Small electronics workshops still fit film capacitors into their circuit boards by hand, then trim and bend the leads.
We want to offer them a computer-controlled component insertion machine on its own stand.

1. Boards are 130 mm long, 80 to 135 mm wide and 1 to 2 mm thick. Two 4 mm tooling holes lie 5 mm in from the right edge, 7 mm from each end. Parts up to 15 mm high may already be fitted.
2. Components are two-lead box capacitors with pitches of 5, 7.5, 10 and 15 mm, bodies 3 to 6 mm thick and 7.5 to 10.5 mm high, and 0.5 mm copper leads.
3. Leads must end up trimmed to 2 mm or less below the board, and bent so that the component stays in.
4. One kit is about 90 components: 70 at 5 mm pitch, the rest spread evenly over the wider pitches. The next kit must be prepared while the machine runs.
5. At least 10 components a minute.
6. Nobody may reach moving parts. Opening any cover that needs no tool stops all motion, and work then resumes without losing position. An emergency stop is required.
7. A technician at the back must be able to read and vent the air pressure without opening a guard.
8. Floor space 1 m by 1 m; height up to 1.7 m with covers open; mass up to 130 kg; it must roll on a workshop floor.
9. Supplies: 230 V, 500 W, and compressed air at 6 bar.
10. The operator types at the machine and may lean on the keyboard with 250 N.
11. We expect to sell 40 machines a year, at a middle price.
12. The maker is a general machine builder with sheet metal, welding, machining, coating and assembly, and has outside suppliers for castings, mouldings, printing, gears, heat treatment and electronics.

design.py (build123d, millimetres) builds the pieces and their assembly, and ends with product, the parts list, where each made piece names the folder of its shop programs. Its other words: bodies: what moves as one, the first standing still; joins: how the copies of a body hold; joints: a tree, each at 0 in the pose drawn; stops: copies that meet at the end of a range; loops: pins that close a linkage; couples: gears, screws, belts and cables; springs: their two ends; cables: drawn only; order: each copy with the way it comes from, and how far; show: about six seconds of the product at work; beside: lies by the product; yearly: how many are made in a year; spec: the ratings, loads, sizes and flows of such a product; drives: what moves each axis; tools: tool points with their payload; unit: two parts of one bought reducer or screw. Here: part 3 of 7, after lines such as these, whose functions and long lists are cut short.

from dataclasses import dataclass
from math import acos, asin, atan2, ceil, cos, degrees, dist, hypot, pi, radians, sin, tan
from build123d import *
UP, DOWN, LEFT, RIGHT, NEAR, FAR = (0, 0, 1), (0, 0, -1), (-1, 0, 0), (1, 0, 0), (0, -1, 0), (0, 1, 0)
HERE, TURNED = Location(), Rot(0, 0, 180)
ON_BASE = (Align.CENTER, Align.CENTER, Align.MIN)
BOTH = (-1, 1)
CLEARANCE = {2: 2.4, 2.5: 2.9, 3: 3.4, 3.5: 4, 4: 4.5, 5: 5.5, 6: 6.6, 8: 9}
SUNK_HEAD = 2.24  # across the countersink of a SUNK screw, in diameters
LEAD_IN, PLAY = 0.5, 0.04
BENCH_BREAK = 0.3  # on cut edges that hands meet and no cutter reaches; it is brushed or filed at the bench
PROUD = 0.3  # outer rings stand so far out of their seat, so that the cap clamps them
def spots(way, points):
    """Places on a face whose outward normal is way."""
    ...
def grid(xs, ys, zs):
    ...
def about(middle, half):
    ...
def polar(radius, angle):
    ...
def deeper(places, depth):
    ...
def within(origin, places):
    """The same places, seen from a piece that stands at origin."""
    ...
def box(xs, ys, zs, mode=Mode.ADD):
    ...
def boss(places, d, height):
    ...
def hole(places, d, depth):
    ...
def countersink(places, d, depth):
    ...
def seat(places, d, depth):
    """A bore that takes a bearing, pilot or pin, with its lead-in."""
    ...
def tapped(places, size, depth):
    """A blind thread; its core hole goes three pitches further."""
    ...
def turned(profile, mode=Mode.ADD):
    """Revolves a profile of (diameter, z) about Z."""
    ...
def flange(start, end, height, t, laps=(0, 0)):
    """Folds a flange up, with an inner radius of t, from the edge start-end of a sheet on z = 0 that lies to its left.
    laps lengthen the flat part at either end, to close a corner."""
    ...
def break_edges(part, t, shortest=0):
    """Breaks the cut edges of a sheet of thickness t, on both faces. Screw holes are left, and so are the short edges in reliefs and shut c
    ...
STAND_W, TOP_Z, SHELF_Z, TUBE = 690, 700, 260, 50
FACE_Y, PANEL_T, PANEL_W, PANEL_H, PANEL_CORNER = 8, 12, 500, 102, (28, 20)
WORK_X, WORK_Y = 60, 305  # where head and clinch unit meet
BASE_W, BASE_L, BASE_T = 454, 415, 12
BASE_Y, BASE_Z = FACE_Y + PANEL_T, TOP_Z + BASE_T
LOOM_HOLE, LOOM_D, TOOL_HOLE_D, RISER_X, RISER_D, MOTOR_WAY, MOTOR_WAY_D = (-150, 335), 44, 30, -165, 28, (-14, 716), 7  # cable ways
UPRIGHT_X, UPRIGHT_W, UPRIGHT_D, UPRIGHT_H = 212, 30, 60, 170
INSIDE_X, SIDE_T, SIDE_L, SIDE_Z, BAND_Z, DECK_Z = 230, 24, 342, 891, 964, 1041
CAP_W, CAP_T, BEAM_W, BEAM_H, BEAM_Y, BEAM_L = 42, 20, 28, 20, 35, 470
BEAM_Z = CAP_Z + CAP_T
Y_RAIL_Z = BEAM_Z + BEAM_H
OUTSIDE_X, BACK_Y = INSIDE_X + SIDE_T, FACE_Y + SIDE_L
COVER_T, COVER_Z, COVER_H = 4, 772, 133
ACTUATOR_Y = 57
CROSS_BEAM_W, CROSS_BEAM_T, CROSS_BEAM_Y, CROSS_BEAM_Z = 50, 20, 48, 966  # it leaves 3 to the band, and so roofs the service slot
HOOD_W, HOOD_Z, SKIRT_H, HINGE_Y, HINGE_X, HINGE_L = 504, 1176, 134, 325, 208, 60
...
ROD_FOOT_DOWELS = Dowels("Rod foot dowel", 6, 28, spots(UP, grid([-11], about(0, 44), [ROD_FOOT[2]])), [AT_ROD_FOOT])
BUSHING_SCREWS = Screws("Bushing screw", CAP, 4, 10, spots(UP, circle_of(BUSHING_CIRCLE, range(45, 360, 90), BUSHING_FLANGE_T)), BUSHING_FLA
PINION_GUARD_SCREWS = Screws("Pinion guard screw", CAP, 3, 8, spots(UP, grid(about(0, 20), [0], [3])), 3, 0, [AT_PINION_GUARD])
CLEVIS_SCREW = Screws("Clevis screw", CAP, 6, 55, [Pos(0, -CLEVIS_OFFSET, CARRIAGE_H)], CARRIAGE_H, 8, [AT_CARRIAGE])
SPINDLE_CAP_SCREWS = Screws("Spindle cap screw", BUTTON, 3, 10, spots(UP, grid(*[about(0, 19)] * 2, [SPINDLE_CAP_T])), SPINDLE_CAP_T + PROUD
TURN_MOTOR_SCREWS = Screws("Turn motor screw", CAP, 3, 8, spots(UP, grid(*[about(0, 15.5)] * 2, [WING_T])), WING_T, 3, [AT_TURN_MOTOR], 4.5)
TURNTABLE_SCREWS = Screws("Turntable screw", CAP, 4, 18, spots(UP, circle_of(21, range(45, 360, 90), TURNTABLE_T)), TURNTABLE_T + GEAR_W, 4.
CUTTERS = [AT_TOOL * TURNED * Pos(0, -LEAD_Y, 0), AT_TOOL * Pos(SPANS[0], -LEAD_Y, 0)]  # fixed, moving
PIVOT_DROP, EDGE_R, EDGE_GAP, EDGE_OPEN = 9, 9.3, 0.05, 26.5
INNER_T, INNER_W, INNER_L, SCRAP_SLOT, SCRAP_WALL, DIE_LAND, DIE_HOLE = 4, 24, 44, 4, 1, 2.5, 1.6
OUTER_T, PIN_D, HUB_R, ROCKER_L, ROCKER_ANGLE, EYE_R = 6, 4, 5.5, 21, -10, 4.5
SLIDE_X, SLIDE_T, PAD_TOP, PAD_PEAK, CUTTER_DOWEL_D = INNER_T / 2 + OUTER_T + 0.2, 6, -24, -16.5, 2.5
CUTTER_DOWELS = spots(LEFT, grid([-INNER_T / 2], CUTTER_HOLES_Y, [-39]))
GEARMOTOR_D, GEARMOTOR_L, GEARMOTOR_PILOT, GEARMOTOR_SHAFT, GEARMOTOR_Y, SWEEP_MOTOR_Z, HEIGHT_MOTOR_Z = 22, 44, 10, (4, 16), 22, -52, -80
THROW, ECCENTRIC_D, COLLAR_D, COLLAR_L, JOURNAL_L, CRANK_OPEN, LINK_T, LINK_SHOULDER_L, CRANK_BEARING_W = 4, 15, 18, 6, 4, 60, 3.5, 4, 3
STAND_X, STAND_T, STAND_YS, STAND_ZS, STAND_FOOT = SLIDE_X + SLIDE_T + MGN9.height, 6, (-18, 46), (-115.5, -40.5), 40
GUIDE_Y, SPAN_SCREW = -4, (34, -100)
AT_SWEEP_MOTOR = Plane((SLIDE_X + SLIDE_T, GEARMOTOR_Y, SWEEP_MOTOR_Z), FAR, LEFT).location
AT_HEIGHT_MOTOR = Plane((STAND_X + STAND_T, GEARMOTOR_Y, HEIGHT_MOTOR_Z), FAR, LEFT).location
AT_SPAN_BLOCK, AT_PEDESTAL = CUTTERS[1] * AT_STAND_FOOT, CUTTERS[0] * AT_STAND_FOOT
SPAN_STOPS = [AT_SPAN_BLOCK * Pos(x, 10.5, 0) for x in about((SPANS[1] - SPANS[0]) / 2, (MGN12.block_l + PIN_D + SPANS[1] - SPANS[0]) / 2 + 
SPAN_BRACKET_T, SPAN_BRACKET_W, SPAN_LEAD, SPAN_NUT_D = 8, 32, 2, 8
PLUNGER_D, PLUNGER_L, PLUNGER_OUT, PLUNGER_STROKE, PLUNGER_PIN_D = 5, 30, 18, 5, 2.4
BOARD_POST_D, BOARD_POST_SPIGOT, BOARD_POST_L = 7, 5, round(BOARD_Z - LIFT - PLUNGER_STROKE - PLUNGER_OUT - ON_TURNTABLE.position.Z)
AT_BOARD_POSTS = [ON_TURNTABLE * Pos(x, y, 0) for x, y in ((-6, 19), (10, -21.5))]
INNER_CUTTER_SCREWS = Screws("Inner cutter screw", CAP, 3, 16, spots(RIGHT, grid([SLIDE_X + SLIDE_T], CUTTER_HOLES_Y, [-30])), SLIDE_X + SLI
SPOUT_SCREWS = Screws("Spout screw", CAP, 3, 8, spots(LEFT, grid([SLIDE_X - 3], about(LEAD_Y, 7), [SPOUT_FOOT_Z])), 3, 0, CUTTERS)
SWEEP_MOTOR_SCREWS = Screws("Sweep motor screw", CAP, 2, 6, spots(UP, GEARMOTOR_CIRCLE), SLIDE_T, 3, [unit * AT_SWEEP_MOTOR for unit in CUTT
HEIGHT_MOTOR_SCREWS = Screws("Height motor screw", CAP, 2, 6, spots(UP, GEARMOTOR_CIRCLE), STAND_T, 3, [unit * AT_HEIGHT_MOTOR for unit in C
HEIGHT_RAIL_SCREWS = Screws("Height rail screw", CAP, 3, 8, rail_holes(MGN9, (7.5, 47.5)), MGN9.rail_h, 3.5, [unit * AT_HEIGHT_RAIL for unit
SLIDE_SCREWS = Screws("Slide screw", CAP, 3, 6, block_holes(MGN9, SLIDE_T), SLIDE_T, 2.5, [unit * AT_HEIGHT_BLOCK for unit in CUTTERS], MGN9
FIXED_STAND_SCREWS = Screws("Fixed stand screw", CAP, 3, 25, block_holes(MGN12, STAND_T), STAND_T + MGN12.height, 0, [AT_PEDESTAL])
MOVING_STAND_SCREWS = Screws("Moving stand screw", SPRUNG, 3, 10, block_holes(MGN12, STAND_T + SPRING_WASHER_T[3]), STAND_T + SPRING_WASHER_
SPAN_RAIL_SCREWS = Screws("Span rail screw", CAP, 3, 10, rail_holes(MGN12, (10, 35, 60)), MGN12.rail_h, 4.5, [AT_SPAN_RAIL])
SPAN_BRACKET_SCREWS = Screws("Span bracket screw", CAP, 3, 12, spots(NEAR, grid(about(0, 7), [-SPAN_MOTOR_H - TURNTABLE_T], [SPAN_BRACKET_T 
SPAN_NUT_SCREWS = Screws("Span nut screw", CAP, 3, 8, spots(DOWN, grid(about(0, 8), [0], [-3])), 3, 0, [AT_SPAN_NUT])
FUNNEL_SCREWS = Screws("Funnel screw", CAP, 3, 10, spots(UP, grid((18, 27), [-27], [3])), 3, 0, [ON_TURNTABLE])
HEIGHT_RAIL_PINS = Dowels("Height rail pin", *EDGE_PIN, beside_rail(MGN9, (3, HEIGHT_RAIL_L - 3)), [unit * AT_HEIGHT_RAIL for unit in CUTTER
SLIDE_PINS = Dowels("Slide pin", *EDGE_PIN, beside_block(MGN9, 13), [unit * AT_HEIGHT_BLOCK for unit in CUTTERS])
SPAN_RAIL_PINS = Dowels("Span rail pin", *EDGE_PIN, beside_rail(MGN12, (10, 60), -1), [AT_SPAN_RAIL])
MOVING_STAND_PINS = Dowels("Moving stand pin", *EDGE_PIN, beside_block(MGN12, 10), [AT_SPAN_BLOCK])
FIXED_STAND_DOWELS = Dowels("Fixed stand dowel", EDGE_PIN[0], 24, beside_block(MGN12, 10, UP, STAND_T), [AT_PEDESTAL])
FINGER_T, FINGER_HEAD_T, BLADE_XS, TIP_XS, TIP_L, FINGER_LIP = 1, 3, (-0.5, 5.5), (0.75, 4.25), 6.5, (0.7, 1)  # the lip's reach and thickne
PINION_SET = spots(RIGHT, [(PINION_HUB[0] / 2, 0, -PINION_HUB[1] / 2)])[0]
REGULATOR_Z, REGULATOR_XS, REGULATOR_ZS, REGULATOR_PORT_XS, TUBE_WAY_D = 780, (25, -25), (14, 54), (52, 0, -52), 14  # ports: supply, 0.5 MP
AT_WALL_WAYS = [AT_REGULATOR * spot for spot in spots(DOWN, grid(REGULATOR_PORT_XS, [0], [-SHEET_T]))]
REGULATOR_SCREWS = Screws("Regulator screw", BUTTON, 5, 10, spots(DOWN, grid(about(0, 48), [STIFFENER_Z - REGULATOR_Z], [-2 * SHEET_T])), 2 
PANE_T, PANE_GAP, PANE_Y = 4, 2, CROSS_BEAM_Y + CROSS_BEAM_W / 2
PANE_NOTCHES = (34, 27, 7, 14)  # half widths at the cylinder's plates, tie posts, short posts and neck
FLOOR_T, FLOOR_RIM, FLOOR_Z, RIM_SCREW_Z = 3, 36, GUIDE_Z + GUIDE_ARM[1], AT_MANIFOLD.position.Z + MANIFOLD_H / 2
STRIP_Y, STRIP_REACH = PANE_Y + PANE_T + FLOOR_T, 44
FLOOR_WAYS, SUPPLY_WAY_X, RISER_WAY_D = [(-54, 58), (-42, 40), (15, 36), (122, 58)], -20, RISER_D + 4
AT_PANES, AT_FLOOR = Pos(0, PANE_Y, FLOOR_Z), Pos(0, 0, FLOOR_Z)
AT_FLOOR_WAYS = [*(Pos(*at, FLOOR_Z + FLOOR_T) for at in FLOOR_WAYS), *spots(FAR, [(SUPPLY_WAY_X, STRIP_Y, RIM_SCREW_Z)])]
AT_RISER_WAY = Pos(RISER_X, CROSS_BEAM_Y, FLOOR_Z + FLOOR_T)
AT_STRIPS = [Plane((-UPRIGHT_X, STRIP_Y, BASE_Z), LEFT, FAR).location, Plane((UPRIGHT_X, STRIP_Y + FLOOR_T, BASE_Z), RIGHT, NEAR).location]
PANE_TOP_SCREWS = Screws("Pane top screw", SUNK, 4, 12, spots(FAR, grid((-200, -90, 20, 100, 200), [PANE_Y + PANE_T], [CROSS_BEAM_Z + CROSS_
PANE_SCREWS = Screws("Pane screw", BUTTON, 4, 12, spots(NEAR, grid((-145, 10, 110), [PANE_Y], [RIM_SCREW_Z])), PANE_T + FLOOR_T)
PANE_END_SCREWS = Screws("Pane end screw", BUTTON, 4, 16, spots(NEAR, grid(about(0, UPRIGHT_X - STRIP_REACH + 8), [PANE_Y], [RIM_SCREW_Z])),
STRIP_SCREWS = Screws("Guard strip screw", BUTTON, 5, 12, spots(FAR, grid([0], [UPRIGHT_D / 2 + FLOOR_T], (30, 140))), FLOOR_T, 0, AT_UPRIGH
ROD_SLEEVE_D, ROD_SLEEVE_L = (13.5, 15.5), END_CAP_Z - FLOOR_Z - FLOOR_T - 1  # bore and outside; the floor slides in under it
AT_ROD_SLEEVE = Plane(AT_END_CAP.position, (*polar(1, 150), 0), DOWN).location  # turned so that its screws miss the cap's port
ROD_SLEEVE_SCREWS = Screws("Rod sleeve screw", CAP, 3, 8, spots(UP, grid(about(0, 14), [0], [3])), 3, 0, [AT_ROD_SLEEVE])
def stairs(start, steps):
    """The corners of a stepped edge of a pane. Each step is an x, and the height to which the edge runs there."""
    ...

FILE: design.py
def pane(side):
    """Its outer edge follows cap, beam and rail; its inner edge follows the lift cylinder, whose back stands through it."""
    gap, seam, (plates, ties, posts, neck) = PANE_GAP, SEAM / 2, PANE_NOTCHES
    foot, top, head, hanger = FLOOR_Z + 2 * FLOOR_T + 1, CROSS_BEAM_Z + CROSS_BEAM_T, AT_CYLINDER_HEAD.position.Z, AT_HANGER.position.Z
    outer = [(INSIDE_X - CAP_W - gap, BEAM_Z + gap), (INSIDE_X - BEAM_W - gap, Y_RAIL_Z + HG15.rail_h + gap), (Y_RAIL_X + HG15.rail_w / 2 + gap, Y_RAIL_Z + gap), (INSIDE_X - gap, top)]
    inner = [(seam, END_CAP_Z - gap), (plates, END_CAP_Z + PLATE_T + gap), (ties, head - gap), (plates, head + HEAD_T + gap), (posts, hanger - gap), (plates, hanger + PLATE_T + gap),
             (neck, CROSS_BEAM_Z + gap), (seam, top)]
    corners = [(side * x, z) for x, z in stairs(foot, outer)] + [(WORK_X + side * x, z) for x, z in reversed(stairs(foot, inner))]
    with BuildPart() as part:
        with BuildSketch(Plane.XZ) as outline:
            Polygon(*corners[::side], align=None)
            fillet(outline.vertices(), 3)
        extrude(amount=PANE_T, dir=FAR)
        hole(within(AT_PANES, AT_FLOOR_WAYS[-1:]), TUBE_WAY_D - 3, FLOOR_T + PANE_T)
        for screws in (PANE_TOP_SCREWS, PANE_SCREWS, PANE_END_SCREWS):
            screws.clear(AT_PANES)
    return part.part


def make_left_pane():
    return pane(-1)


def make_right_pane():
    return pane(1)


def make_guard_floor():
    """It slides in from behind, round the piston rod and onto the rod guide; its rim backs the panes."""
    half, near, far = UPRIGHT_X - UPRIGHT_W / 2 - 1, BASE_Y + 0.5, STRIP_Y - 2 * FLOOR_T
    with BuildPart() as part:
        with BuildSketch():
            Polygon((-half, near), (half, near), (half, far), (-half, far), align=None)
            with Locations((WORK_X, BASE_Y)):
                RectangleRounded(GUIDE_W + 2, 2 * (PANEL_T + 1), 1, mode=Mode.SUBTRACT)
                SlotCenterToCenter(2 * (ACTUATOR_Y - BASE_Y), ROD_D + 2, rotation=90, mode=Mode.SUBTRACT)
        extrude(amount=FLOOR_T)
        flange((half, far), (-half, far), FLOOR_RIM, FLOOR_T)
        hole(within(AT_FLOOR, AT_FLOOR_WAYS), TUBE_WAY_D, FLOOR_T)
        hole(within(AT_FLOOR, [AT_RISER_WAY]), RISER_WAY_D, FLOOR_T)
        for screws in (PANE_SCREWS, PANE_END_SCREWS):
            screws.clear(AT_FLOOR)
    return part.part


def make_guard_strip():
    """It lies on the back of an upright, closes the way between that and the side cover, and carries one end of the floor."""
    outer, foot, inner, top, arm = OUTSIDE_X - UPRIGHT_X - 0.5, BASE_W / 2 - UPRIGHT_X + 1, 3 - UPRIGHT_W / 2, SIDE_Z - BASE_Z - 1, RIM_SCREW_Z - BASE_Z - 11
    with BuildPart() as part:
        with BuildSketch() as outline:
            Polygon((foot, 1 - BASE_T), (outer, 1 - BASE_T), (outer, top), (-STRIP_REACH, top), (-STRIP_REACH, arm), (inner, arm), (inner, 1), (foot, 1), align=None)
            fillet(outline.vertices(), 2)
        extrude(amount=FLOOR_T)
        for screws in (STRIP_SCREWS, PANE_END_SCREWS):
            screws.clear(AT_STRIPS[0])
    return part.part


def make_rod_sleeve():
    """It hangs from the lift cylinder's end cap, and keeps hands in the service slot off the moving rod."""
    bore, d = ROD_SLEEVE_D
    with BuildPart() as part:
        with BuildSketch():
            SlotOverall(36, 8)
        extrude(amount=ROD_SLEEVE_SCREWS.grip)
        boss([HERE], d, ROD_SLEEVE_L)
        hole([Pos(0, 0, ROD_SLEEVE_L)], bore, ROD_SLEEVE_L)
        ROD_SLEEVE_SCREWS.clear(AT_ROD_SLEEVE)
    return part.part


# ================================================================ Hood and operator panel
def make_hood(broken=True):
    bend, tuck = 2 * SHEET_T, SHEET_T - CORNER_GAP
    half, far = HOOD_W / 2 - bend, HOOD_D - bend
    with BuildPart() as part:
        with BuildSketch():
            Polygon((-half, bend), (half, bend), (half, far), (-half, far), align=None)
        extrude(amount=SHEET_T)
        flange((-half, bend), (half, bend), SKIRT_H, SHEET_T, (bend, bend))
        flange((half, bend), (half, far), SKIRT_H, SHEET_T, (tuck, bend))
        flange((-half, far), (-half, bend), SKIRT_H, SHEET_T, (bend, tuck))
        flange((half, far), (-half, far), RETURN_H, SHEET_T)
        for screws in (HOOD_HINGE_SCREWS, HOOD_POST_SCREWS, SKIRT_SCREWS, LIGHT_SCREWS, STAY_BLOCK_SCREWS, MAGNET_BLOCK_SCREWS):
            screws.clear(AT_HOOD)
        if broken:
            break_edges(part, SHEET_T, RETURN_H)
    return part.part


def make_operator_panel(broken=True):
    bend, tuck, depth = 2 * SHEET_T, SHEET_T - CORNER_GAP, BACK_Y + SHEET_T - HINGE_Y - SEAM
    half, top, between = HOOD_W / 2 - bend, HOOD_Z - DECK_Z - bend, INSIDE_X - GUSSET_T - 2
    with BuildPart() as part:
        with BuildSketch():
            Polygon((-half, bend), (half, bend), (half, top), (-half, top), align=None)
        extrude(amount=SHEET_T)
        flange((half, top), (-half, top), depth, SHEET_T, (bend, bend))
        flange((half, bend), (half, top), depth, SHEET_T, (bend - SEAM, tuck))
        flange((-half, top), (-half, bend), depth, SHEET_T, (tuck, bend - SEAM))
        flange((-between, bend), (between, bend), RETURN_H, SHEET_T)
        hole(within(AT_OPERATOR_PANEL, [AT_PANEL_WAY]), MOTOR_WAY_D, SHEET_T)
        for screws in (OPERATOR_SCREWS, PANEL_HINGE_SCREWS, ARM_SCREWS, TIE_MOUNT_SCREWS):
            screws.clear(AT_OPERATOR_PANEL)
        if broken:
            break_edges(part, SHEET_T, 2 * depth)
            chamfer(part.edges().filter_by(Axis.Z).filter_by(lambda edge: edge.length > depth / 2), BENCH_BREAK)  # the flanges' ends
    return part.part


def make_gusset():
    """It carries a hinge and one end of the operator panel."""
    relief, knee = 2, GUSSET_H - 2 * RETURN_H
    with BuildPart() as part:
        with BuildSketch(Plane.YZ) as outline:
            Polygon((0, -GUSSET_DROP), (0, GUSSET_H - relief), (-relief, GUSSET_H), (-GUSSET_NECK, GUSSET_H), (-GUSSET_NECK, knee), (-GUSSET_L, 0), (-GUSSET_L, -GUSSET_DROP), align=None)
            fillet(outline.vertices().filter_by_position(Axis.Y, 0, knee), 20)
        extrude(amount=GUSSET_T / 2, both=True)
        GUSSET_SCREWS.tap(AT_GUSSETS[1], GUSSET_T)
        OPERATOR_SCREWS.tap(AT_GUSSETS[1])
        PANEL_HINGE_SCREWS.tap(AT_GUSSETS[1])
    return part.part


def make_monitor_arm():
    (tip, root), neck = (-x for x in ARM_XS), -ARM_NECK_X
    near, far = (y - BACK_Y - SHEET_T for y in ARM_YS)
    with BuildPart() as part:
        with BuildSketch() as outline:
            Polygon((root, 2 * ARM_T), (neck, 2 * ARM_T), (neck, near), (tip, near), (tip, far), (root, far), align=None)
            fillet(outline.vertices().filter_by_position(Axis.Y, near, far), 15)
        extrude(amount=ARM_T)
        flange((root, 2 * ARM_T), (neck, 2 * ARM_T), ARM_DROP, ARM_T)
        ARM_SCREWS.clear(AT_MONITOR_ARM)
        MONITOR_SCREWS.clear(AT_MONITOR_ARM)
    return part.part


def sleeve(d, length, bore=0):
    """A turned length with its outer edges broken."""
    c = min(LEAD_IN, (d - bore) / 8)
    turned([(bore, 0), (d - 2 * c, 0), (d, c), (d, length - c), (d - 2 * c, length), (bore, length)])


def make_hood_post():
    d, c, relief = HOOD_POST_D, LEAD_IN, SHEET_T
    with BuildPart() as part:
        turned([(0, 0), (d - 2 * c, 0), (d, c), (d, HOOD_POST_L - relief), (d - 2 * relief, HOOD_POST_L), (0, HOOD_POST_L)])
        HOOD_POST_SCREWS.tap(AT_HOOD_POSTS[0])
        SKIRT_SCREWS.tap(AT_HOOD_POSTS[0], d)
    return part.part


def make_stay_block():
    with BuildPart() as part:
        Box(*STAY_BLOCK, SKIRT_BLOCK_T, align=ON_BASE)
        STAY_BLOCK_SCREWS.tap(AT_STAY_BLOCK)
        STAY_SCREWS.tap(AT_STAY_BLOCK)
    return part.part


def make_magnet_block():
    with BuildPart() as part:
        Box(*SWITCH_SIZE[:2], SKIRT_BLOCK_T, align=ON_BASE)
        MAGNET_BLOCK_SCREWS.tap(AT_MAGNET_BLOCK, SKIRT_BLOCK_T)
    return part.part


# ================================================================ Table guard
def make_table_guard(broken=True):
    """Floor, front and roof in one; the door lies over the roof's cut-out."""
    bend = 2 * SHEET_T
    top = FRONT_H - bend
    with BuildPart() as part:
        with BuildSketch():
            Polygon((-OUTSIDE_X, bend), (OUTSIDE_X, bend), (OUTSIDE_X, top), (-OUTSIDE_X, top), align=None)
        extrude(amount=SHEET_T)
        flange((-OUTSIDE_X, bend), (OUTSIDE_X, bend), FRONT_FLOOR, SHEET_T)
        flange((OUTSIDE_X, top), (-OUTSIDE_X, top), FRONT_ROOF, SHEET_T)
        with BuildSketch(Plane.XZ.offset(-FRONT_H)):
            with Locations((WINDOW_XS[0], FRONT_Y - WINDOW_Y)):
                RectangleRounded(WINDOW_XS[1] - WINDOW_XS[0], FRONT_ROOF, 5, align=Align.MIN)
        extrude(amount=SHEET_T, mode=Mode.SUBTRACT)
        hole(within(AT_TABLE_GUARD, AT_CONTROLS), BUTTON_HOLE_D, SHEET_T)
        hole(within(AT_TABLE_GUARD, AT_WALL_WAYS), TUBE_WAY_D, SHEET_T)
        for screws in (GUARD_HINGE_SCREWS, DOOR_SWITCH_SCREWS, DESK_SCREWS, REGULATOR_SCREWS):
            screws.clear(AT_TABLE_GUARD)
        if broken:
            break_edges(part, SHEET_T)
    return part.part


def make_guard_side(broken=True):
    depth, tab_z = FRONT_Y - BACK_Y, COVER_Z + COVER_H + 3 - TOP_Z
    with BuildPart() as part:
        with BuildSketch() as outline:
            Polygon((0, 0), (depth, 0), (depth, FRONT_H), (-FRONT_TAB, FRONT_H), (-FRONT_TAB, tab_z), (0, tab_z), align=None)
            fillet(outline.vertices(), 2 * SHEET_T)
        extrude(amount=SHEET_T)
        TABLE_GUARD_SCREWS.clear(AT_GUARD_SIDES[0])
        if broken:
            break_edges(part, SHEET_T)
    return part.part


def make_guard_door():
    with BuildPart() as part:
        with BuildSketch():
            with Locations((DOOR_XS[0], DOOR_YS[0])):
                RectangleRounded(DOOR_XS[1] - DOOR_XS[0], DOOR_YS[1] - DOOR_YS[0], 3, align=Align.MIN)
        extrude(amount=DOOR_T)
        for screws in (DOOR_HINGE_SCREWS, DOOR_MAGNET_SCREWS, KNOB_SCREW):
            screws.clear(AT_DOOR)
    return part.part

def make_door_pad():
    """It brings a hinge or the switch level with the door; its slots suit the holes of both."""
    with BuildPart() as part:
        with BuildSketch():
            RectangleRounded(HINGE_L, SWITCH_SIZE[1], 3)
            with GridLocations(HINGE_HOLES[0] + SWITCH_HOLES, 0, 2, 1):
                SlotCenterToCenter(HINGE_HOLES[0] - SWITCH_HOLES, CLEARANCE[4], mode=Mode.SUBTRACT)
        extrude(amount=DOOR_T)
    return part.part


def make_keyboard_shelf(broken=True):
    bend, tuck = 2 * DESK_T, DESK_T - CORNER_GAP
    half, far = DESK_W / 2 - bend, DESK_D - bend
    with BuildPart() as part:
        with BuildSketch():
            Polygon((-half, bend), (half, bend), (half, far), (-half, far), align=None)
        extrude(amount=DESK_T)
        flange((-half, bend), (half, bend), DESK_DROP, DESK_T, (tuck, tuck))
        flange((half, far), (-half, far), DESK_DROP, DESK_T, (tuck, tuck))
        flange((half, bend), (half, far), DESK_CHEEK, DESK_T, (bend, bend))
        flange((-half, far), (-half, bend), DESK_CHEEK, DESK_T, (bend, bend))
        with BuildSketch(Plane.YZ):
            Polygon((DESK_D, DESK_DROP), (DESK_D, DESK_CHEEK), (DESK_DROP, DESK_CHEEK), align=None)
        extrude(amount=DESK_W / 2, both=True, mode=Mode.SUBTRACT)
        DESK_SCREWS.clear(AT_DESK)
        KEYBOARD_SCREWS.clear(AT_DESK)
        if broken:
            break_edges(part, DESK_T)
    return part.part


def make_wall_stiffener():
    half, low, high = OUTSIDE_X - 1, -STIFFENER_W / 2, STIFFENER_W / 2 - 2 * SHEET_T
    with BuildPart() as part:
        with BuildSketch():
            Polygon((-half, low), (half, low), (half, high), (-half, high), align=None)
        extrude(amount=SHEET_T)
        flange((half, high), (-half, high), STIFFENER_W, SHEET_T)
        for screws in (DESK_SCREWS, REGULATOR_SCREWS):
            screws.clear(AT_STIFFENER)
    return part.part


# ================================================================ X-Y table
def make_y_stage():
    with BuildPart() as part:
        with BuildSketch():
            with Locations((0, sum(STAGE_YS) / 2)):
                RectangleRounded(STAGE_W, STAGE_YS[1] - STAGE_YS[0], 8)
            for middle, *size in STAGE_WINDOWS:
                with Locations(middle):
                    RectangleRounded(*size, mode=Mode.SUBTRACT)
        extrude(amount=STAGE_T)
        for screws in (Y_BLOCK_SCREWS, Y_ARM_SCREWS, X_MOUNT_SCREWS):
            screws.clear(AT_STAGE)
        for screws in (X_RAIL_SCREWS, BLOCK_SCREWS, CLAMP_SCREWS):
            screws.tap(AT_STAGE, STAGE_T)
        X_RAIL_PINS.ream(AT_STAGE, STAGE_T)
    return part.part


def make_x_frame():
    (left, right), inner = FRAME_XS, FRAME_HALF - FRAME_BAR
    tab, tab_end = X_DRIVE.position.X + HOUSING_X - WORK_X, X_DRIVE_OFFSET + HOUSING_W / 2 + 2
    with BuildPart() as part:
        with BuildSketch() as outline:
            Polygon((left, -FRAME_HALF), (right, -FRAME_HALF), (right, -inner), (left + FRAME_BAR, -inner), (left + FRAME_BAR, inner), (right, inner), (right, FRAME_HALF),
                    (tab + HOUSING_L, FRAME_HALF), (tab + HOUSING_L, tab_end), (tab, tab_end), (tab, FRAME_HALF), (left, FRAME_HALF), align=None)
            fillet(outline.vertices(), 4)
        extrude(amount=FRAME_T)
        X_BLOCK_SCREWS.clear(AT_FRAME)
        X_HOUSING_SCREWS.clear(AT_FRAME)
        hole(spots(UP, grid([BOARD_RAIL_X, *BOARD_RAIL_XS], about(0, X_RAIL_OFFSET), [FRAME_T])), BOARD_RAIL_SCREWS.size, FRAME_T)
        BED_REST_SCREWS.tap(AT_FRAME, FRAME_T)
        hole(within(AT_FRAME, deeper(CASSETTE_SCREWS.faces()[:1], CASSETTE_SCREWS.length)), CLEARANCE[CASSETTE_SCREWS.size], FRAME_T)
        DATUM_RAIL_DOWELS.ream(AT_FRAME, FRAME_T)
    return part.part


def bearing_block(length, at):
    """The pedestal that both ends of a screw share, with the threads for buffer, limit switch and guard."""
    right = [(BLOCK_FOOT_W / 2, -SCREW_H), (BLOCK_FOOT_W / 2, BLOCK_FOOT_H - SCREW_H), (BLOCK_W / 2, BLOCK_FOOT_H - SCREW_H), (BLOCK_W / 2, BLOCK_TOP)]
    with BuildSketch(Plane.YZ, mode=Mode.PRIVATE) as outline:
        Polygon(*right, *[(-y, z) for y, z in reversed(right)], align=None)
        fillet([v for v in outline.vertices() if abs(v.X) < BLOCK_W / 2 + 1 and v.Y < 0], 5.5)
    extrude(outline.sketch, length, dir=RIGHT)
    hole(spots(LEFT, [(0, *BUFFER_SPOT)]), 4, length)
    hole(spots(LEFT, [(0, *SENSOR_SPOT)]), 8, length)  # M8x1
    BLOCK_SCREWS.clear(X_DRIVE * at)
    GUARD_SCREWS.tap(X_DRIVE * at)


def make_thrust_block():
    with BuildPart() as part:
        bearing_block(THRUST_L, AT_THRUST)
        seat(spots(LEFT, [(0, 0, 0)]), BEARING_D, 2 * BEARING_W - PROUD)
        hole(spots(LEFT, [(0, 0, 0)]), BEARING_LIP_D, THRUST_L)
        THRUST_CAP_SCREWS.tap(X_DRIVE * AT_THRUST)
    return part.part


def make_float_block():
    with BuildPart() as part:
        bearing_block(FLOAT_L, AT_FLOAT)
        seat(spots(LEFT, [(0, 0, 0)]), BEARING_D, FLOAT_L - 1.5)  # the bearing floats in it
        hole(spots(LEFT, [(0, 0, 0)]), BEARING_LIP_D, FLOAT_L)
    return part.part


def make_thrust_cap():
    with BuildPart() as part:
        with BuildSketch():
            RectangleRounded(THRUST_CAP_W, THRUST_CAP_W, 4)
            Circle(BEARING_LIP_D / 2, mode=Mode.SUBTRACT)
        extrude(amount=THRUST_CAP_T)
        THRUST_CAP_SCREWS.clear(X_DRIVE * AT_THRUST_CAP)
    return part.part


def nut_housing(reach, drive, fixing):
    with BuildPart() as part:
        with BuildSketch(Plane.YZ):
            with Locations((-HOUSING_W / 2, HOUSING_ZS[0])):
                Rectangle(HOUSING_W / 2 + reach, HOUSING_ZS[1] - HOUSING_ZS[0], align=Align.MIN)
        extrude(amount=HOUSING_L)
        seat(spots(RIGHT, [(HOUSING_L, 0, 0)]), NUT_D + 1, HOUSING_L)
        NUT_SCREWS.tap(drive * AT_HOUSING)
        fixing.tap(drive * AT_HOUSING)
    return part.part


def make_x_nut_housing():
    return nut_housing(HOUSING_W / 2, X_DRIVE, X_HOUSING_SCREWS)


def make_y_nut_housing():
    return nut_housing(ARM_OFFSET, Y_DRIVE, Y_HOUSING_SCREWS)


def make_y_arm():
    top = STAGE_Z - BASE_Z - SCREW_H
    with BuildPart() as part:
        with BuildSketch(Plane.XZ):
            Polygon((0, HOUSING_ZS[0]), (HOUSING_L, HOUSING_ZS[0]), (HOUSING_L, HOUSING_ZS[1]), (Y_ARM_TOP, top - Y_RIB_HS[0]), (Y_RIB_L, top - Y_RIB_HS[1]), (Y_RIB_L, top), (0, top), align=None)
            fillet([v for v in vertices() if 1 < v.X < Y_RIB_L - 1 and v.Y > 0], 30)
        extrude(amount=Y_ARM_T, dir=FAR)
        Y_HOUSING_SCREWS.clear(AT_Y_ARM)
        Y_ARM_SCREWS.tap(AT_Y_ARM)
    return part.part


def make_x_motor_mount():
    with BuildPart() as part:
        with BuildSketch(Plane.YZ):
            with Locations((0, -SCREW_H)):
                Rectangle(2 * BLOCK_TOP, SCREW_H + BLOCK_TOP, align=(Align.CENTER, Align.MIN))
        extrude(amount=PANEL_T)
        seat(spots(LEFT, [(0, 0, 0)]), MOTOR_PILOT, PANEL_T)
        MOTOR_SCREWS.tap(X_DRIVE, PANEL_T)
        X_MOUNT_SCREWS.tap(X_DRIVE)
    return part.part


def make_screw_guard():
    start, end, edge = PANEL_T + 2, FLOAT_X + FLOAT_L + 4, -BLOCK_FOOT_W / 2
    with BuildPart() as part:
        with BuildSketch():
            Polygon((start, edge), (end, edge), (end, HOUSING_W / 2), (start, HOUSING_W / 2), align=None)
        extrude(amount=SHEET_T)
        flange((start, edge), (end, edge), GUARD_DROP, SHEET_T)
        GUARD_SCREWS.clear(AT_GUARD)
    return part.part


def board_rail(origin):
    with BuildSketch(mode=Mode.PRIVATE) as outline:
        RectangleRounded(BOARD_RAIL_W, BOARD_RAIL_L, 3)
    extrude(outline.sketch, BOARD_RAIL_T)
    hole(within(origin, AT_SWING_CLAMPS), 4, BOARD_RAIL_T)  # M4


def make_board_rail():
    """It only carries the board's left edge, and locates nothing."""
    with BuildPart() as part:
        board_rail(AT_BOARD_RAIL)
        size = BOARD_RAIL_SCREWS.size
        with BuildSketch():
            with GridLocations(0, 2 * X_RAIL_OFFSET, 1, 2):
                SlotCenterToCenter(BOARD_RAIL_STEP, CLEARANCE[size])
        extrude(amount=BOARD_RAIL_T, mode=Mode.SUBTRACT)
        chamfer(part.edges(Select.LAST).group_by(Axis.Z)[-1], (SUNK_HEAD * size - CLEARANCE[size]) / 2)
    return part.part


def make_datum_rail():
    with BuildPart() as part:
        board_rail(AT_DATUM_RAIL)
        BOARD_RAIL_SCREWS.clear(AT_DATUM_RAIL)
        hole(within(AT_DATUM_RAIL, [AT_BOARD * spot for spot in DATUM_SPOTS]), DATUM_SHANK_D, BOARD_RAIL_T)
        die = within(AT_DATUM_RAIL, [AT_BOARD * spot for spot in LEAD_DIE_SPOTS])
        hole(die, LEAD_DIE_D, BOARD_RAIL_T)
        countersink(die, LEAD_DIE_MOUTH, (LEAD_DIE_MOUTH - LEAD_DIE_D) / 2)
        CASSETTE_SCREWS.tap(AT_DATUM_RAIL, BOARD_RAIL_T)
        CASSETTE_PINS.ream(AT_DATUM_RAIL)
        DATUM_RAIL_DOWELS.hole_and_slot(AT_DATUM_RAIL)
    return part.part


def make_bed_rest():
    """It brings the bed's left end level with the rails."""
    with BuildPart() as part:
        with BuildSketch():
            RectangleRounded(BOARD_RAIL_W, BED_YS[1] - BED_YS[0], 3)
        extrude(amount=BOARD_RAIL_T)
        BED_REST_SCREWS.clear(AT_BED_REST)
        CASSETTE_SCREWS.tap(AT_BED_REST, BOARD_RAIL_T)
        CASSETTE_PINS.ream(AT_BED_REST)
    return part.part


def make_cassette_bed():
    """It lies on the datum rail, on its rest, and on the left rail wherever that stands."""
    left, right, (near, far), (notch_x, notch_y) = EAR_XS[0] - 9, EAR_XS[1] + BOARD_RAIL_W / 2, BED_YS, BED_NOTCH
    with BuildPart() as part:
        with BuildSketch() as outline:
            Polygon((left, near), (notch_x, near), (notch_x, notch_y), (right, notch_y), (right, far), (left, far), align=None)
            fillet(outline.vertices(), 2)
        extrude(amount=BED_T)
        hole(within(AT_BOARD, CASSETTE_PINS.faces()), CLEARANCE[CASSETTE_PINS.size], CASSETTE_PINS.length)
        CASSETTE_SCREWS.clear(AT_BOARD)
    return part.part


LANE_HALF, LANE_TOP = LANE_W / 2 + LANE_WALL, LANE_ROOF + LANE_WALL
SPRING_PEG = (0, STRIP_YS[1] - 1.5, LANE_TOP)


def cassette_lane(kind):
    """A roof strip holds the second part down while the first is lifted; two lips keep the follower in."""
    (strip, lips), rear, ridge, inside = STRIP_YS, CASSETTE_YS[1], about(0, RIDGE_W / 2), about(0, LANE_W / 2)
    front_lead, stop = PICK_Y - kind.pitch, PICK_Y - (kind.pitch + kind.length) / 2
    with BuildPart(mode=Mode.PRIVATE) as lane:
        box(about(0, LANE_HALF), (strip, rear), (LANE_FLOOR, LANE_TOP))
        box(inside, (strip, lips), (LANE_FLOOR, RIDGE_H + kind.height + 0.5), Mode.SUBTRACT)
        box(inside, (lips, rear), (LANE_FLOOR, LANE_ROOF), Mode.SUBTRACT)
        box(about(0, LIP_GAP / 2), (lips, LANE_END), (LANE_ROOF, LANE_TOP), Mode.SUBTRACT)
        box(inside, (LANE_END - FOLLOWER_L - 0.5, LANE_END), (LANE_ROOF, LANE_TOP), Mode.SUBTRACT)
        box(about(0, LANE_PITCH / 2), CASSETTE_YS, (0, LANE_FLOOR))
        box(ridge, CASSETTE_YS, (LANE_FLOOR, RIDGE_H))
        box(ridge, (max(stop - STOP_L, CASSETTE_YS[0]), stop), (RIDGE_H, RIDGE_H + STOP_H))
        box(about(0, LEAD_SLOT / 2), (front_lead - LEAD_SLOT, rear), (SLOT_FLOOR, RIDGE_H), Mode.SUBTRACT)
        if kind.width / 2 - FINGER_LIP[0] < RIDGE_W / 2 + NOTCH_PLAY:
            box(ridge, (PICK_Y - TIP_XS[1] - NOTCH_PLAY, PICK_Y - TIP_XS[0] + NOTCH_PLAY), (LANE_FLOOR, RIDGE_H), Mode.SUBTRACT)
        boss([Pos(SPRING_PEG)], 2, 2.5)
    return lane.part


def make_cassette():
    """The right pin locates it, and the left one, in a slot, sets its direction."""
    (left, right), ears, pins = EAR_XS, (EAR_YS[0] - 6, EAR_YS[1] + 9), within(AT_CASSETTE, CASSETTE_PINS.faces())
    lanes = [cassette_lane(kind) for kind, _ in LANES]
    with BuildPart() as part:
        for x, lane in zip(LANE_XS, lanes):
            with Locations((x, 0, 0)):
                add(lane)
        box((left - 9, LANE_XS[0] - LANE_HALF), ears, (0, EAR_T))
        box((LANE_XS[-1] + LANE_HALF, right + 9), ears, (0, EAR_T))
        hole(pins[1:], CASSETTE_PINS.size + 0.2, EAR_T)
        with BuildSketch(Plane(pins[0])):
            SlotCenterToCenter(2, CASSETTE_PINS.size + 0.2)
        extrude(amount=-EAR_T, mode=Mode.SUBTRACT)
        CASSETTE_SCREWS.clear(AT_CASSETTE)
    return part.part


def make_follower():
    """Its nose reaches under the roof strip to the last part; the spring's coil lies in its pocket, and its tab stands up between the lips."""
    end, pocket, floor = NOSE_L + FOLLOWER_L, NOSE_L + LANE_WALL, COIL_SPOT.position.Z - COIL_D / 2
    with BuildPart() as part:
        box(about(0, TAB_W / 2), (0, NOSE_L), (0, 5))
        box(about(0, FOLLOWER_W / 2), (NOSE_L, end), (0, FOLLOWER_H))
        box(about(0, TAB_W / 2), (end - LANE_WALL, end), (FOLLOWER_H, FOLLOWER_H + 5))
        box(about(0, COIL_W / 2 + 0.25), (pocket, end - LANE_WALL), (floor, FOLLOWER_H), Mode.SUBTRACT)
    return part.part


# ================================================================ Lift cylinder
RING_SQUEEZE = 0.7  # on the diameter, for a cord of 2
PISTON_RING_Z, PISTON_MAGNET_Z, CAP_RING_Z, BARREL_RING_Z = 14, 5, PLATE_T + SPIGOT_H / 2, BARREL_L - BARREL_SUNK / 2


def groove(d, root, z, width=GROOVE_W):
    """The four corners of a ring groove, from low z to high."""
    return [(d, z - width / 2), (root, z - width / 2), (root, z + width / 2), (d, z + width / 2)]


def make_end_cap():
    top, c, spigot, way = PLATE_T + SPIGOT_H, LEAD_IN, BORE_D - PLAY, ROD_D + 0.2
    with BuildPart() as part:
        turned([(BUSH_D + 2 * c, 0), (PLATE_D - 2 * c, 0), (PLATE_D, c), (PLATE_D, PLATE_T - c), (PLATE_D - 2 * c, PLATE_T), (spigot, PLATE_T),
                *groove(spigot, BORE_D - 4 + RING_SQUEEZE, CAP_RING_Z), (spigot, top - c), (spigot - 2 * c, top), (way, top),
                *reversed(groove(way, ROD_D + 4 - RING_SQUEEZE, PLATE_T + 1)), (way, BUSH_L), (BUSH_D, BUSH_L), (BUSH_D, c)])
        TIE_SCREWS.clear(AT_END_CAP)
        ROD_SLEEVE_SCREWS.tap(AT_END_CAP)
        hole(deeper([CAP_PORT], -2), 9, 2)
        tapped([CAP_PORT], 5, 6)
        hole([CAP_PORT], 3, PLATE_D / 2 - 1 - PORT_R)
        hole([Pos(PORT_R, 0, top)], 3, top - PLATE_T / 2 + 1.5)
    return part.part


def make_barrel():
    c, outside = LEAD_IN, BARREL_D - PLAY
    with BuildPart() as part:
        turned([(BORE_D + 2 * c, 0), (outside, 0), *groove(outside, BARREL_D - 2.4, BARREL_RING_Z, 2), (outside, BARREL_L - c), (outside - 2 * c, BARREL_L), (BORE_D, BARREL_L), (BORE_D, c)])
    return part.part


def make_cylinder_head():
    with BuildPart() as part:
        sleeve(PLATE_D, HEAD_T)
        seat(spots(DOWN, [(0, 0, 0)]), BARREL_D, BARREL_SUNK)
        TIE_SCREWS.tap(AT_CYLINDER_HEAD)
        POST_SCREWS.tap(AT_CYLINDER_HEAD)
        hole([HEAD_PORT], 5, 6)  # M5 port
        hole([HEAD_PORT], 4.2, HEAD_T)
    return part.part


def make_hanger():
    c, pilot = LEAD_IN, PILOT_D - PLAY
    with BuildPart() as part:
        turned([(0, 0), (PLATE_D - 2 * c, 0), (PLATE_D, c), (PLATE_D, PLATE_T - c), (PLATE_D - 2 * c, PLATE_T), (NECK_D, PLATE_T), (NECK_D, HANGER_H - c), (NECK_D - 2 * c, HANGER_H),
                (pilot, HANGER_H), (pilot, HANGER_H + PILOT_H - c), (pilot - 2 * c, HANGER_H + PILOT_H), (0, HANGER_H + PILOT_H)])
        POST_SCREWS.clear(AT_HANGER)
        HANGER_SCREWS.tap(AT_HANGER)
    return part.part


def make_tie_post():
    with BuildPart() as part:
        sleeve(POST_D, TIE_POST_L, CLEARANCE[5])
    return part.part


def make_short_post():
    with BuildPart() as part:
        sleeve(POST_D, SHORT_POST_L, CLEARANCE[5])
    return part.part


def make_piston():
    c, d = LEAD_IN, BORE_D - 0.1
    with BuildPart() as part:
        turned([(0, 0), (d - 2 * c, 0), (d, c), *groove(d, 25, PISTON_MAGNET_Z, 4), *groove(d, BORE_D - 4 + RING_SQUEEZE, PISTON_RING_Z), (d, PISTON_L - c), (d - 2 * c, PISTON_L), (0, PISTON_L)])
        tapped(spots(DOWN, [(0, 0, 0)]), 8, ROD_THREAD_L + 2)
    return part.part


def make_piston_rod():
    d, c, end = ROD_D - PLAY, LEAD_IN, ROD_L + ROD_THREAD_L
    with BuildPart() as part:
        turned([(0, -ROD_THREAD_L), (4.6, -ROD_THREAD_L), (6, 0.7 - ROD_THREAD_L), (6, -2), (4.6, -2), (4.6, 0), (d - 2 * c, 0), (d, c),  # M6 into the clevis
                (d, ROD_L - c), (d - 2 * c, ROD_L), (6.2, ROD_L), (6.2, ROD_L + 2.5), (8, ROD_L + 2.5), (8, end - 0.9), (6.2, end), (0, end)])  # M8 into the piston
    return part.part


def make_rod_guide():
    reach = ACTUATOR_Y - BASE_Y
    with BuildPart() as part:
        box(about(0, GUIDE_W / 2), (0, PANEL_T), (0, GUIDE_H))
        with BuildSketch(Plane.XY.offset(GUIDE_ARM[0])):
            Rectangle(GUIDE_W, reach + 13, align=(Align.CENTER, Align.MIN))
        extrude(amount=GUIDE_ARM[1] - GUIDE_ARM[0])
        seat([Pos(0, reach, GUIDE_ARM[1])], BUSH_D, GUIDE_ARM[1] - GUIDE_ARM[0])
        GUIDE_SCREWS.tap(AT_GUIDE, PANEL_T)
    return part.part


# ================================================================ Lever, carriage and turntable
def make_lever():
    end = LEVER_ARM + LEVER_SLOT / 2
    with BuildPart() as part:
        with BuildSketch():
            Circle(LEVER_W / 2)
            with Locations((-end, 0), (end, 0)):
                Circle(LEVER_END_W / 2)
            flank = asin((LEVER_W - LEVER_END_W) / 2 / end)
            hub, tip = polar(LEVER_W / 2, 90 - degrees(flank)), polar(LEVER_END_W / 2, 90 - degrees(flank))
            right = [(hub[0], -hub[1]), (end + tip[0], -tip[1]), (end + tip[0], tip[1]), hub]
            Polygon(*right, *[(-x, y) for x, y in reversed(right)], align=None)
            with Locations((-LEVER_ARM, 0), (LEVER_ARM, 0)):
                SlotCenterToCenter(LEVER_SLOT, CLEVIS_PIN_D, mode=Mode.SUBTRACT)
        extrude(amount=LEVER_T / 2, both=True)
        seat([Pos(0, 0, LEVER_T / 2)], LEVER_BUSH_D, LEVER_T)
    return part.part


def make_lever_post():
    with BuildPart() as part:
        with BuildSketch():
            Rectangle(*LEVER_POST[:2], align=(Align.MIN, Align.CENTER))
        extrude(amount=LEVER_POST[2])
        LEVER_POST_SCREWS.clear(AT_LEVER_POST)
        LEVER_PIVOT.tap(AT_LEVER_POST, LEVER_POST[0])
    return part.part


def make_rod_foot():
    with BuildPart() as part:
        with BuildSketch():
            Rectangle(*ROD_FOOT[:2])
        extrude(amount=ROD_FOOT[2])
        seat([Pos(0, y, ROD_FOOT[2]) for _, y in LIFT_RODS], LIFT_ROD_D, ROD_FOOT[2])
        hole(ROD_SETS, 5, ROD_FOOT[0] / 2)
        ROD_FOOT_SCREWS.clear(AT_ROD_FOOT)
        ROD_FOOT_DOWELS.ream(AT_ROD_FOOT)
    return part.part

def make_carriage():
    (left, right), wing_end, top = CARRIAGE_XS, GEAR_DISTANCE + 23, [Pos(0, 0, CARRIAGE_H)]
    with BuildPart() as part:
        with BuildSketch() as outline:
            Polygon((left, -CARRIAGE_HALF), (right, -CARRIAGE_HALF), (right, CARRIAGE_HALF), (right - 20, wing_end), (left, wing_end), align=None)
            fillet(outline.vertices(), 6)
        extrude(amount=CARRIAGE_H)
        with BuildSketch():  # room for the motor under the wing
            with Locations((left - 20, -left)):
                RectangleRounded(20 - left + STEP_X - 2, 80, 10.5, align=Align.MIN)
        extrude(amount=CARRIAGE_H - WING_T, mode=Mode.SUBTRACT)
        box((STEP_X, right), (-CARRIAGE_HALF, wing_end), (CARRIAGE_H - STEP_H, CARRIAGE_H), Mode.SUBTRACT)
        seat(top, SPINDLE_BEARING_D, CARRIAGE_H - CARRIAGE_FLOOR)
        hole(top, SPINDLE_LIP_D, CARRIAGE_H)
        seat(within(AT_CARRIAGE, AT_BUSHINGS), BUSHING_D, CARRIAGE_H)
        hole([Pos(0, GEAR_DISTANCE, CARRIAGE_H)], SMALL_PILOT_D, WING_T)
        hole([HOME_SPOT], 5, 16)  # M5x0.5
        hole(spots(DOWN, [(*HOME_AT, 0)]), 6.5, CARRIAGE_H - 16)
        CLEVIS_SCREW.clear(AT_CARRIAGE)
        TURN_MOTOR_SCREWS.clear(AT_CARRIAGE)
        SPINDLE_CAP_SCREWS.tap(AT_CARRIAGE)
        BUSHING_SCREWS.tap(AT_CARRIAGE)
        PINION_GUARD_SCREWS.tap(AT_CARRIAGE, WING_T)
    return part.part


def make_spindle_cap():
    with BuildPart() as part:
        with BuildSketch():
            RectangleRounded(SPINDLE_CAP_W, SPINDLE_CAP_W, 6)
            Circle(SPINDLE_LIP_D / 2, mode=Mode.SUBTRACT)
        extrude(amount=SPINDLE_CAP_T)
        SPINDLE_CAP_SCREWS.clear(AT_SPINDLE_CAP)
    return part.part


BEARING_SPREAD = CARRIAGE_H - CARRIAGE_FLOOR
SPACER_L = BEARING_SPREAD + PROUD - 2 * SPINDLE_BEARING_W
SPINDLE_TAIL = CARRIAGE_H + 1 + SPINDLE_NUT_H + 3


def make_spindle():
    c, flange_top, pilot, seat_end = LEAD_IN, SPINDLE_NECK_H + SPINDLE_FLANGE_T, SPINDLE_D - PLAY, -BEARING_SPREAD - 2
    top = flange_top + GEAR_W + TURNTABLE_T - 1
    with BuildPart() as part:
        turned([(SPINDLE_BORE + 2 * c, -SPINDLE_TAIL), (23, -SPINDLE_TAIL), (SPINDLE_D, 1 - SPINDLE_TAIL), *groove(SPINDLE_D, 22.7, seat_end - 1.5, 3),  # M25x1.5 and its relief
                (SPINDLE_D, PROUD), (SPINDLE_SHOULDER_D, PROUD), (SPINDLE_SHOULDER_D, SPINDLE_NECK_H), (SPINDLE_FLANGE_D - 2 * c, SPINDLE_NECK_H), (SPINDLE_FLANGE_D, SPINDLE_NECK_H + c),
                (SPINDLE_FLANGE_D, flange_top - c), (SPINDLE_FLANGE_D - 2 * c, flange_top), (pilot, flange_top), (pilot, top - c), (pilot - 2 * c, top),
                (SPINDLE_BORE + 2 * c, top), (SPINDLE_BORE, top - c), (SPINDLE_BORE, c - SPINDLE_TAIL)])
        TURNTABLE_SCREWS.tap(AT_SPINDLE, SPINDLE_FLANGE_T)
    return part.part


def make_bearing_spacer():
    with BuildPart() as part:
        sleeve(SPINDLE_BEARING_D - 0.1, SPACER_L, SPINDLE_LIP_D - 1)
    return part.part


def make_inner_spacer():
    """Faced to length together with the outer one, so that the nut tightens on a solid stack and not through the balls."""
    with BuildPart() as part:
        sleeve(SPINDLE_SHOULDER_D, SPACER_L, SPINDLE_D + 0.1)
    return part.part


def make_nut_collar():
    with BuildPart() as part:
        sleeve(SPINDLE_SHOULDER_D, CARRIAGE_FLOOR + 1, SPINDLE_D + 0.1)
    return part.part


def gear_teeth(teeth, width):
    """Involute spur teeth of 20 degrees, the first one on +x."""
    pitch = MODULE * teeth / 2
    base, tip, root = pitch * cos(radians(20)), pitch + MODULE, pitch - 1.25 * MODULE
    involute = lambda r: tan(a := acos(min(base / r, 1))) - a
    half = lambda r: degrees((pi * MODULE / 2 - BACKLASH) / (2 * pitch) + involute(pitch) - involute(max(r, root)))
    radii = (max(base, root), pitch, tip)
    with BuildSketch(mode=Mode.PRIVATE) as tooth:
        with BuildLine():
            for side in BOTH:
                ThreePointArc(*[polar(r, side * half(r)) for r in radii])
                Line(polar(root - MODULE, side * half(root)), polar(radii[0], side * half(root)))
            for r in (root - MODULE, tip):
                Line(polar(r, -half(r)), polar(r, half(r)))
        make_face()
    with BuildSketch(mode=Mode.PRIVATE) as outline:
        Circle(root)
        with PolarLocations(0, teeth):
            add(tooth.sketch)
    extrude(outline.sketch, width, dir=UP)


def make_turn_wheel(teeth=True):
    with BuildPart() as part:
        if teeth:
            gear_teeth(WHEEL_TEETH, GEAR_W)
        else:
            boss([HERE], MODULE * (WHEEL_TEETH + 2), GEAR_W)
        seat(spots(DOWN, [(0, 0, 0)]), SPINDLE_D, GEAR_W)
        hole([Pos(*HOME_AT, GEAR_W)], INDEX_D, GEAR_W)
        TURNTABLE_SCREWS.clear(AT_WHEEL)
    return part.part


def make_turn_pinion(teeth=True):
    hub_d, hub_l = PINION_HUB
    with BuildPart() as part:
        if teeth:
            gear_teeth(PINION_TEETH, PINION_W)
        else:
            boss([HERE], MODULE * (PINION_TEETH + 2), PINION_W)
        boss([Pos(0, 0, -hub_l)], hub_d, hub_l)
        seat(spots(DOWN, [(0, 0, -hub_l)]), SMALL_SHAFT_D, hub_l + PINION_W)
        hole([PINION_SET], 3, hub_d / 2)
    return part.part


def make_pinion_guard():
    """It closes round and over the pinion, with a window for the wheel; the turntable passes above it."""
    reach = PINION_GUARD_SCREWS.pattern[1].position.X + 4
    with BuildPart() as part:
        with BuildSketch():
            SlotOverall(2 * reach, 8)
        extrude(amount=PINION_GUARD_SCREWS.grip)
        boss([HERE], 2 * (PINION_GUARD_R + PINION_GUARD_T), PINION_GUARD_H)
        hole([Pos(0, 0, PINION_GUARD_H - PINION_GUARD_ROOF)], 2 * PINION_GUARD_R, PINION_GUARD_H)
        box(about(0, reach), (-reach, -7), (SPINDLE_NECK_H + SPINDLE_FLANGE_T - 1, PINION_GUARD_H), Mode.SUBTRACT)
        PINION_GUARD_SCREWS.clear(AT_PINION_GUARD)
    return part.part


def make_turntable():
    with BuildPart() as part:
        with BuildSketch() as outline:
            Polygon((-66, -19), (-25, -34), (28, -34), (99, -20), (99, 18), (14, 55), (-10, 55), (-66, 22), align=None)
            fillet(outline.vertices(), 6)
        extrude(amount=TURNTABLE_T)
        seat(spots(DOWN, [(0, 0, 0)]), SPINDLE_D, TURNTABLE_T)
        hole(within(AT_TURNTABLE, SPAN_STOPS), PIN_D, TURNTABLE_T)
        hole(within(AT_TURNTABLE, AT_BOARD_POSTS), BOARD_POST_SPIGOT, TURNTABLE_T)
        for screws in (TURNTABLE_SCREWS, SPAN_BRACKET_SCREWS):
            screws.clear(AT_TURNTABLE)
        for screws in (FIXED_STAND_SCREWS, SPAN_RAIL_SCREWS, FUNNEL_SCREWS):
            screws.tap(AT_TURNTABLE, TURNTABLE_T)
        for dowels in (SPAN_RAIL_PINS, FIXED_STAND_DOWELS):
            dowels.ream(AT_TURNTABLE, TURNTABLE_T)
    return part.part


def make_board_post():
    d, c, spigot, foot = BOARD_POST_D, LEAD_IN, BOARD_POST_SPIGOT + 1.5 * PRESS, 0.5 - TURNTABLE_T
    with BuildPart() as part:
        turned([(0, foot), (spigot - 2 * c, foot), (spigot, foot + c), (spigot, 0), (d, 0), (d, BOARD_POST_L - c), (d - 2 * c, BOARD_POST_L), (0, BOARD_POST_L)])
        tapped([Pos(0, 0, BOARD_POST_L)], PLUNGER_D, PLUNGER_L - PLUNGER_OUT + 3)
    return part.part


# ================================================================ Cutters
def make_pedestal():
    with BuildPart() as part:
        with BuildSketch():
            Rectangle(32, 38)
        extrude(amount=MGN12.height)
        FIXED_STAND_SCREWS.clear(AT_PEDESTAL)
        FIXED_STAND_DOWELS.ream(AT_PEDESTAL)
    return part.part


def make_cutter_stand():
    (bottom, top), shoulder = STAND_ZS, HEIGHT_MOTOR_Z + GEARMOTOR_D / 2 + 3
    with BuildPart() as part:
        with BuildSketch(Plane.XZ.offset(-STAND_YS[1])):
            with Locations((STAND_X, bottom)):
                Rectangle(STAND_T, top - bottom, align=Align.MIN)
                Rectangle(STAND_FOOT, STAND_T, align=Align.MIN)
        extrude(amount=STAND_YS[1] - STAND_YS[0])
        with BuildSketch(Plane.YZ.offset(STAND_X)):  # the sweep motor passes here
            with Locations((GEARMOTOR_Y - GEARMOTOR_D / 2 - 3, shoulder)):
                RectangleRounded(60, 60, 6.5, align=Align.MIN)
        extrude(amount=STAND_T, mode=Mode.SUBTRACT)
        seat([AT_HEIGHT_MOTOR * Rot(180, 0, 0)], GEARMOTOR_PILOT, STAND_T)
        hole(spots(LEFT, [(STAND_X, *SPAN_SCREW)]), SPAN_NUT_D, STAND_T)
        HEIGHT_MOTOR_SCREWS.clear(CUTTERS[1])
        MOVING_STAND_SCREWS.clear(CUTTERS[1])
        HEIGHT_RAIL_SCREWS.tap(CUTTERS[1], STAND_T)
        SPAN_NUT_SCREWS.tap(CUTTERS[1], STAND_T)
        for dowels in (HEIGHT_RAIL_PINS, MOVING_STAND_PINS):
            dowels.ream(CUTTERS[1])
    return part.part


def make_cutter_slide():
    left, right, shoulder, bottom = GUIDE_Y - 14, GEARMOTOR_Y + THROW + 13, SWEEP_MOTOR_Z + 13, HEIGHT_MOTOR_Z - 12
    neck, top, pad = INNER_W / 2, HUB_R - PIVOT_DROP, INNER_W / 2 - 1
    with BuildPart() as part:
        with BuildSketch(Plane.YZ.offset(SLIDE_X)) as outline:
            Polygon((left, bottom), (right, bottom), (right, shoulder), (neck, shoulder), (neck, -18), (4, top), (-4, top), (-neck, -18), (-neck, -INNER_L), (left, -INNER_L - 10), align=None)
            fillet(outline.vertices(), 4.5)
            with Locations((GEARMOTOR_Y + THROW, HEIGHT_MOTOR_Z)):
                SlotCenterToCenter(2, ECCENTRIC_D, mode=Mode.SUBTRACT)
        extrude(amount=SLIDE_T)
        with BuildSketch(Plane.YZ.offset(INNER_T / 2)):  # the pad backs the inner cutter and closes its scrap slot, up to the outer cutter's hub
            Polygon((-pad, 1 - INNER_L), (pad, 1 - INNER_L), (pad, PAD_TOP), (-1, PAD_PEAK), (1 - pad, PAD_PEAK), (-pad, PAD_TOP), align=None)
        extrude(amount=SLIDE_X - INNER_T / 2)
        hole(spots(LEFT, [(SLIDE_X, 0, -PIVOT_DROP)]), PIN_D, SLIDE_T)
        hole(CUTTER_DOWELS, CUTTER_DOWEL_D, INNER_T / 2 + SLIDE_X + SLIDE_T)
        hole(deeper([AT_SWEEP_MOTOR], -SLIDE_T), GEARMOTOR_PILOT, SLIDE_T)
        SWEEP_MOTOR_SCREWS.clear(CUTTERS[1])
        SLIDE_SCREWS.clear(CUTTERS[1])
        INNER_CUTTER_SCREWS.clear(CUTTERS[1])
        SPOUT_SCREWS.tap(CUTTERS[1], SLIDE_T)
        SLIDE_PINS.ream(CUTTERS[1])
    return part.part
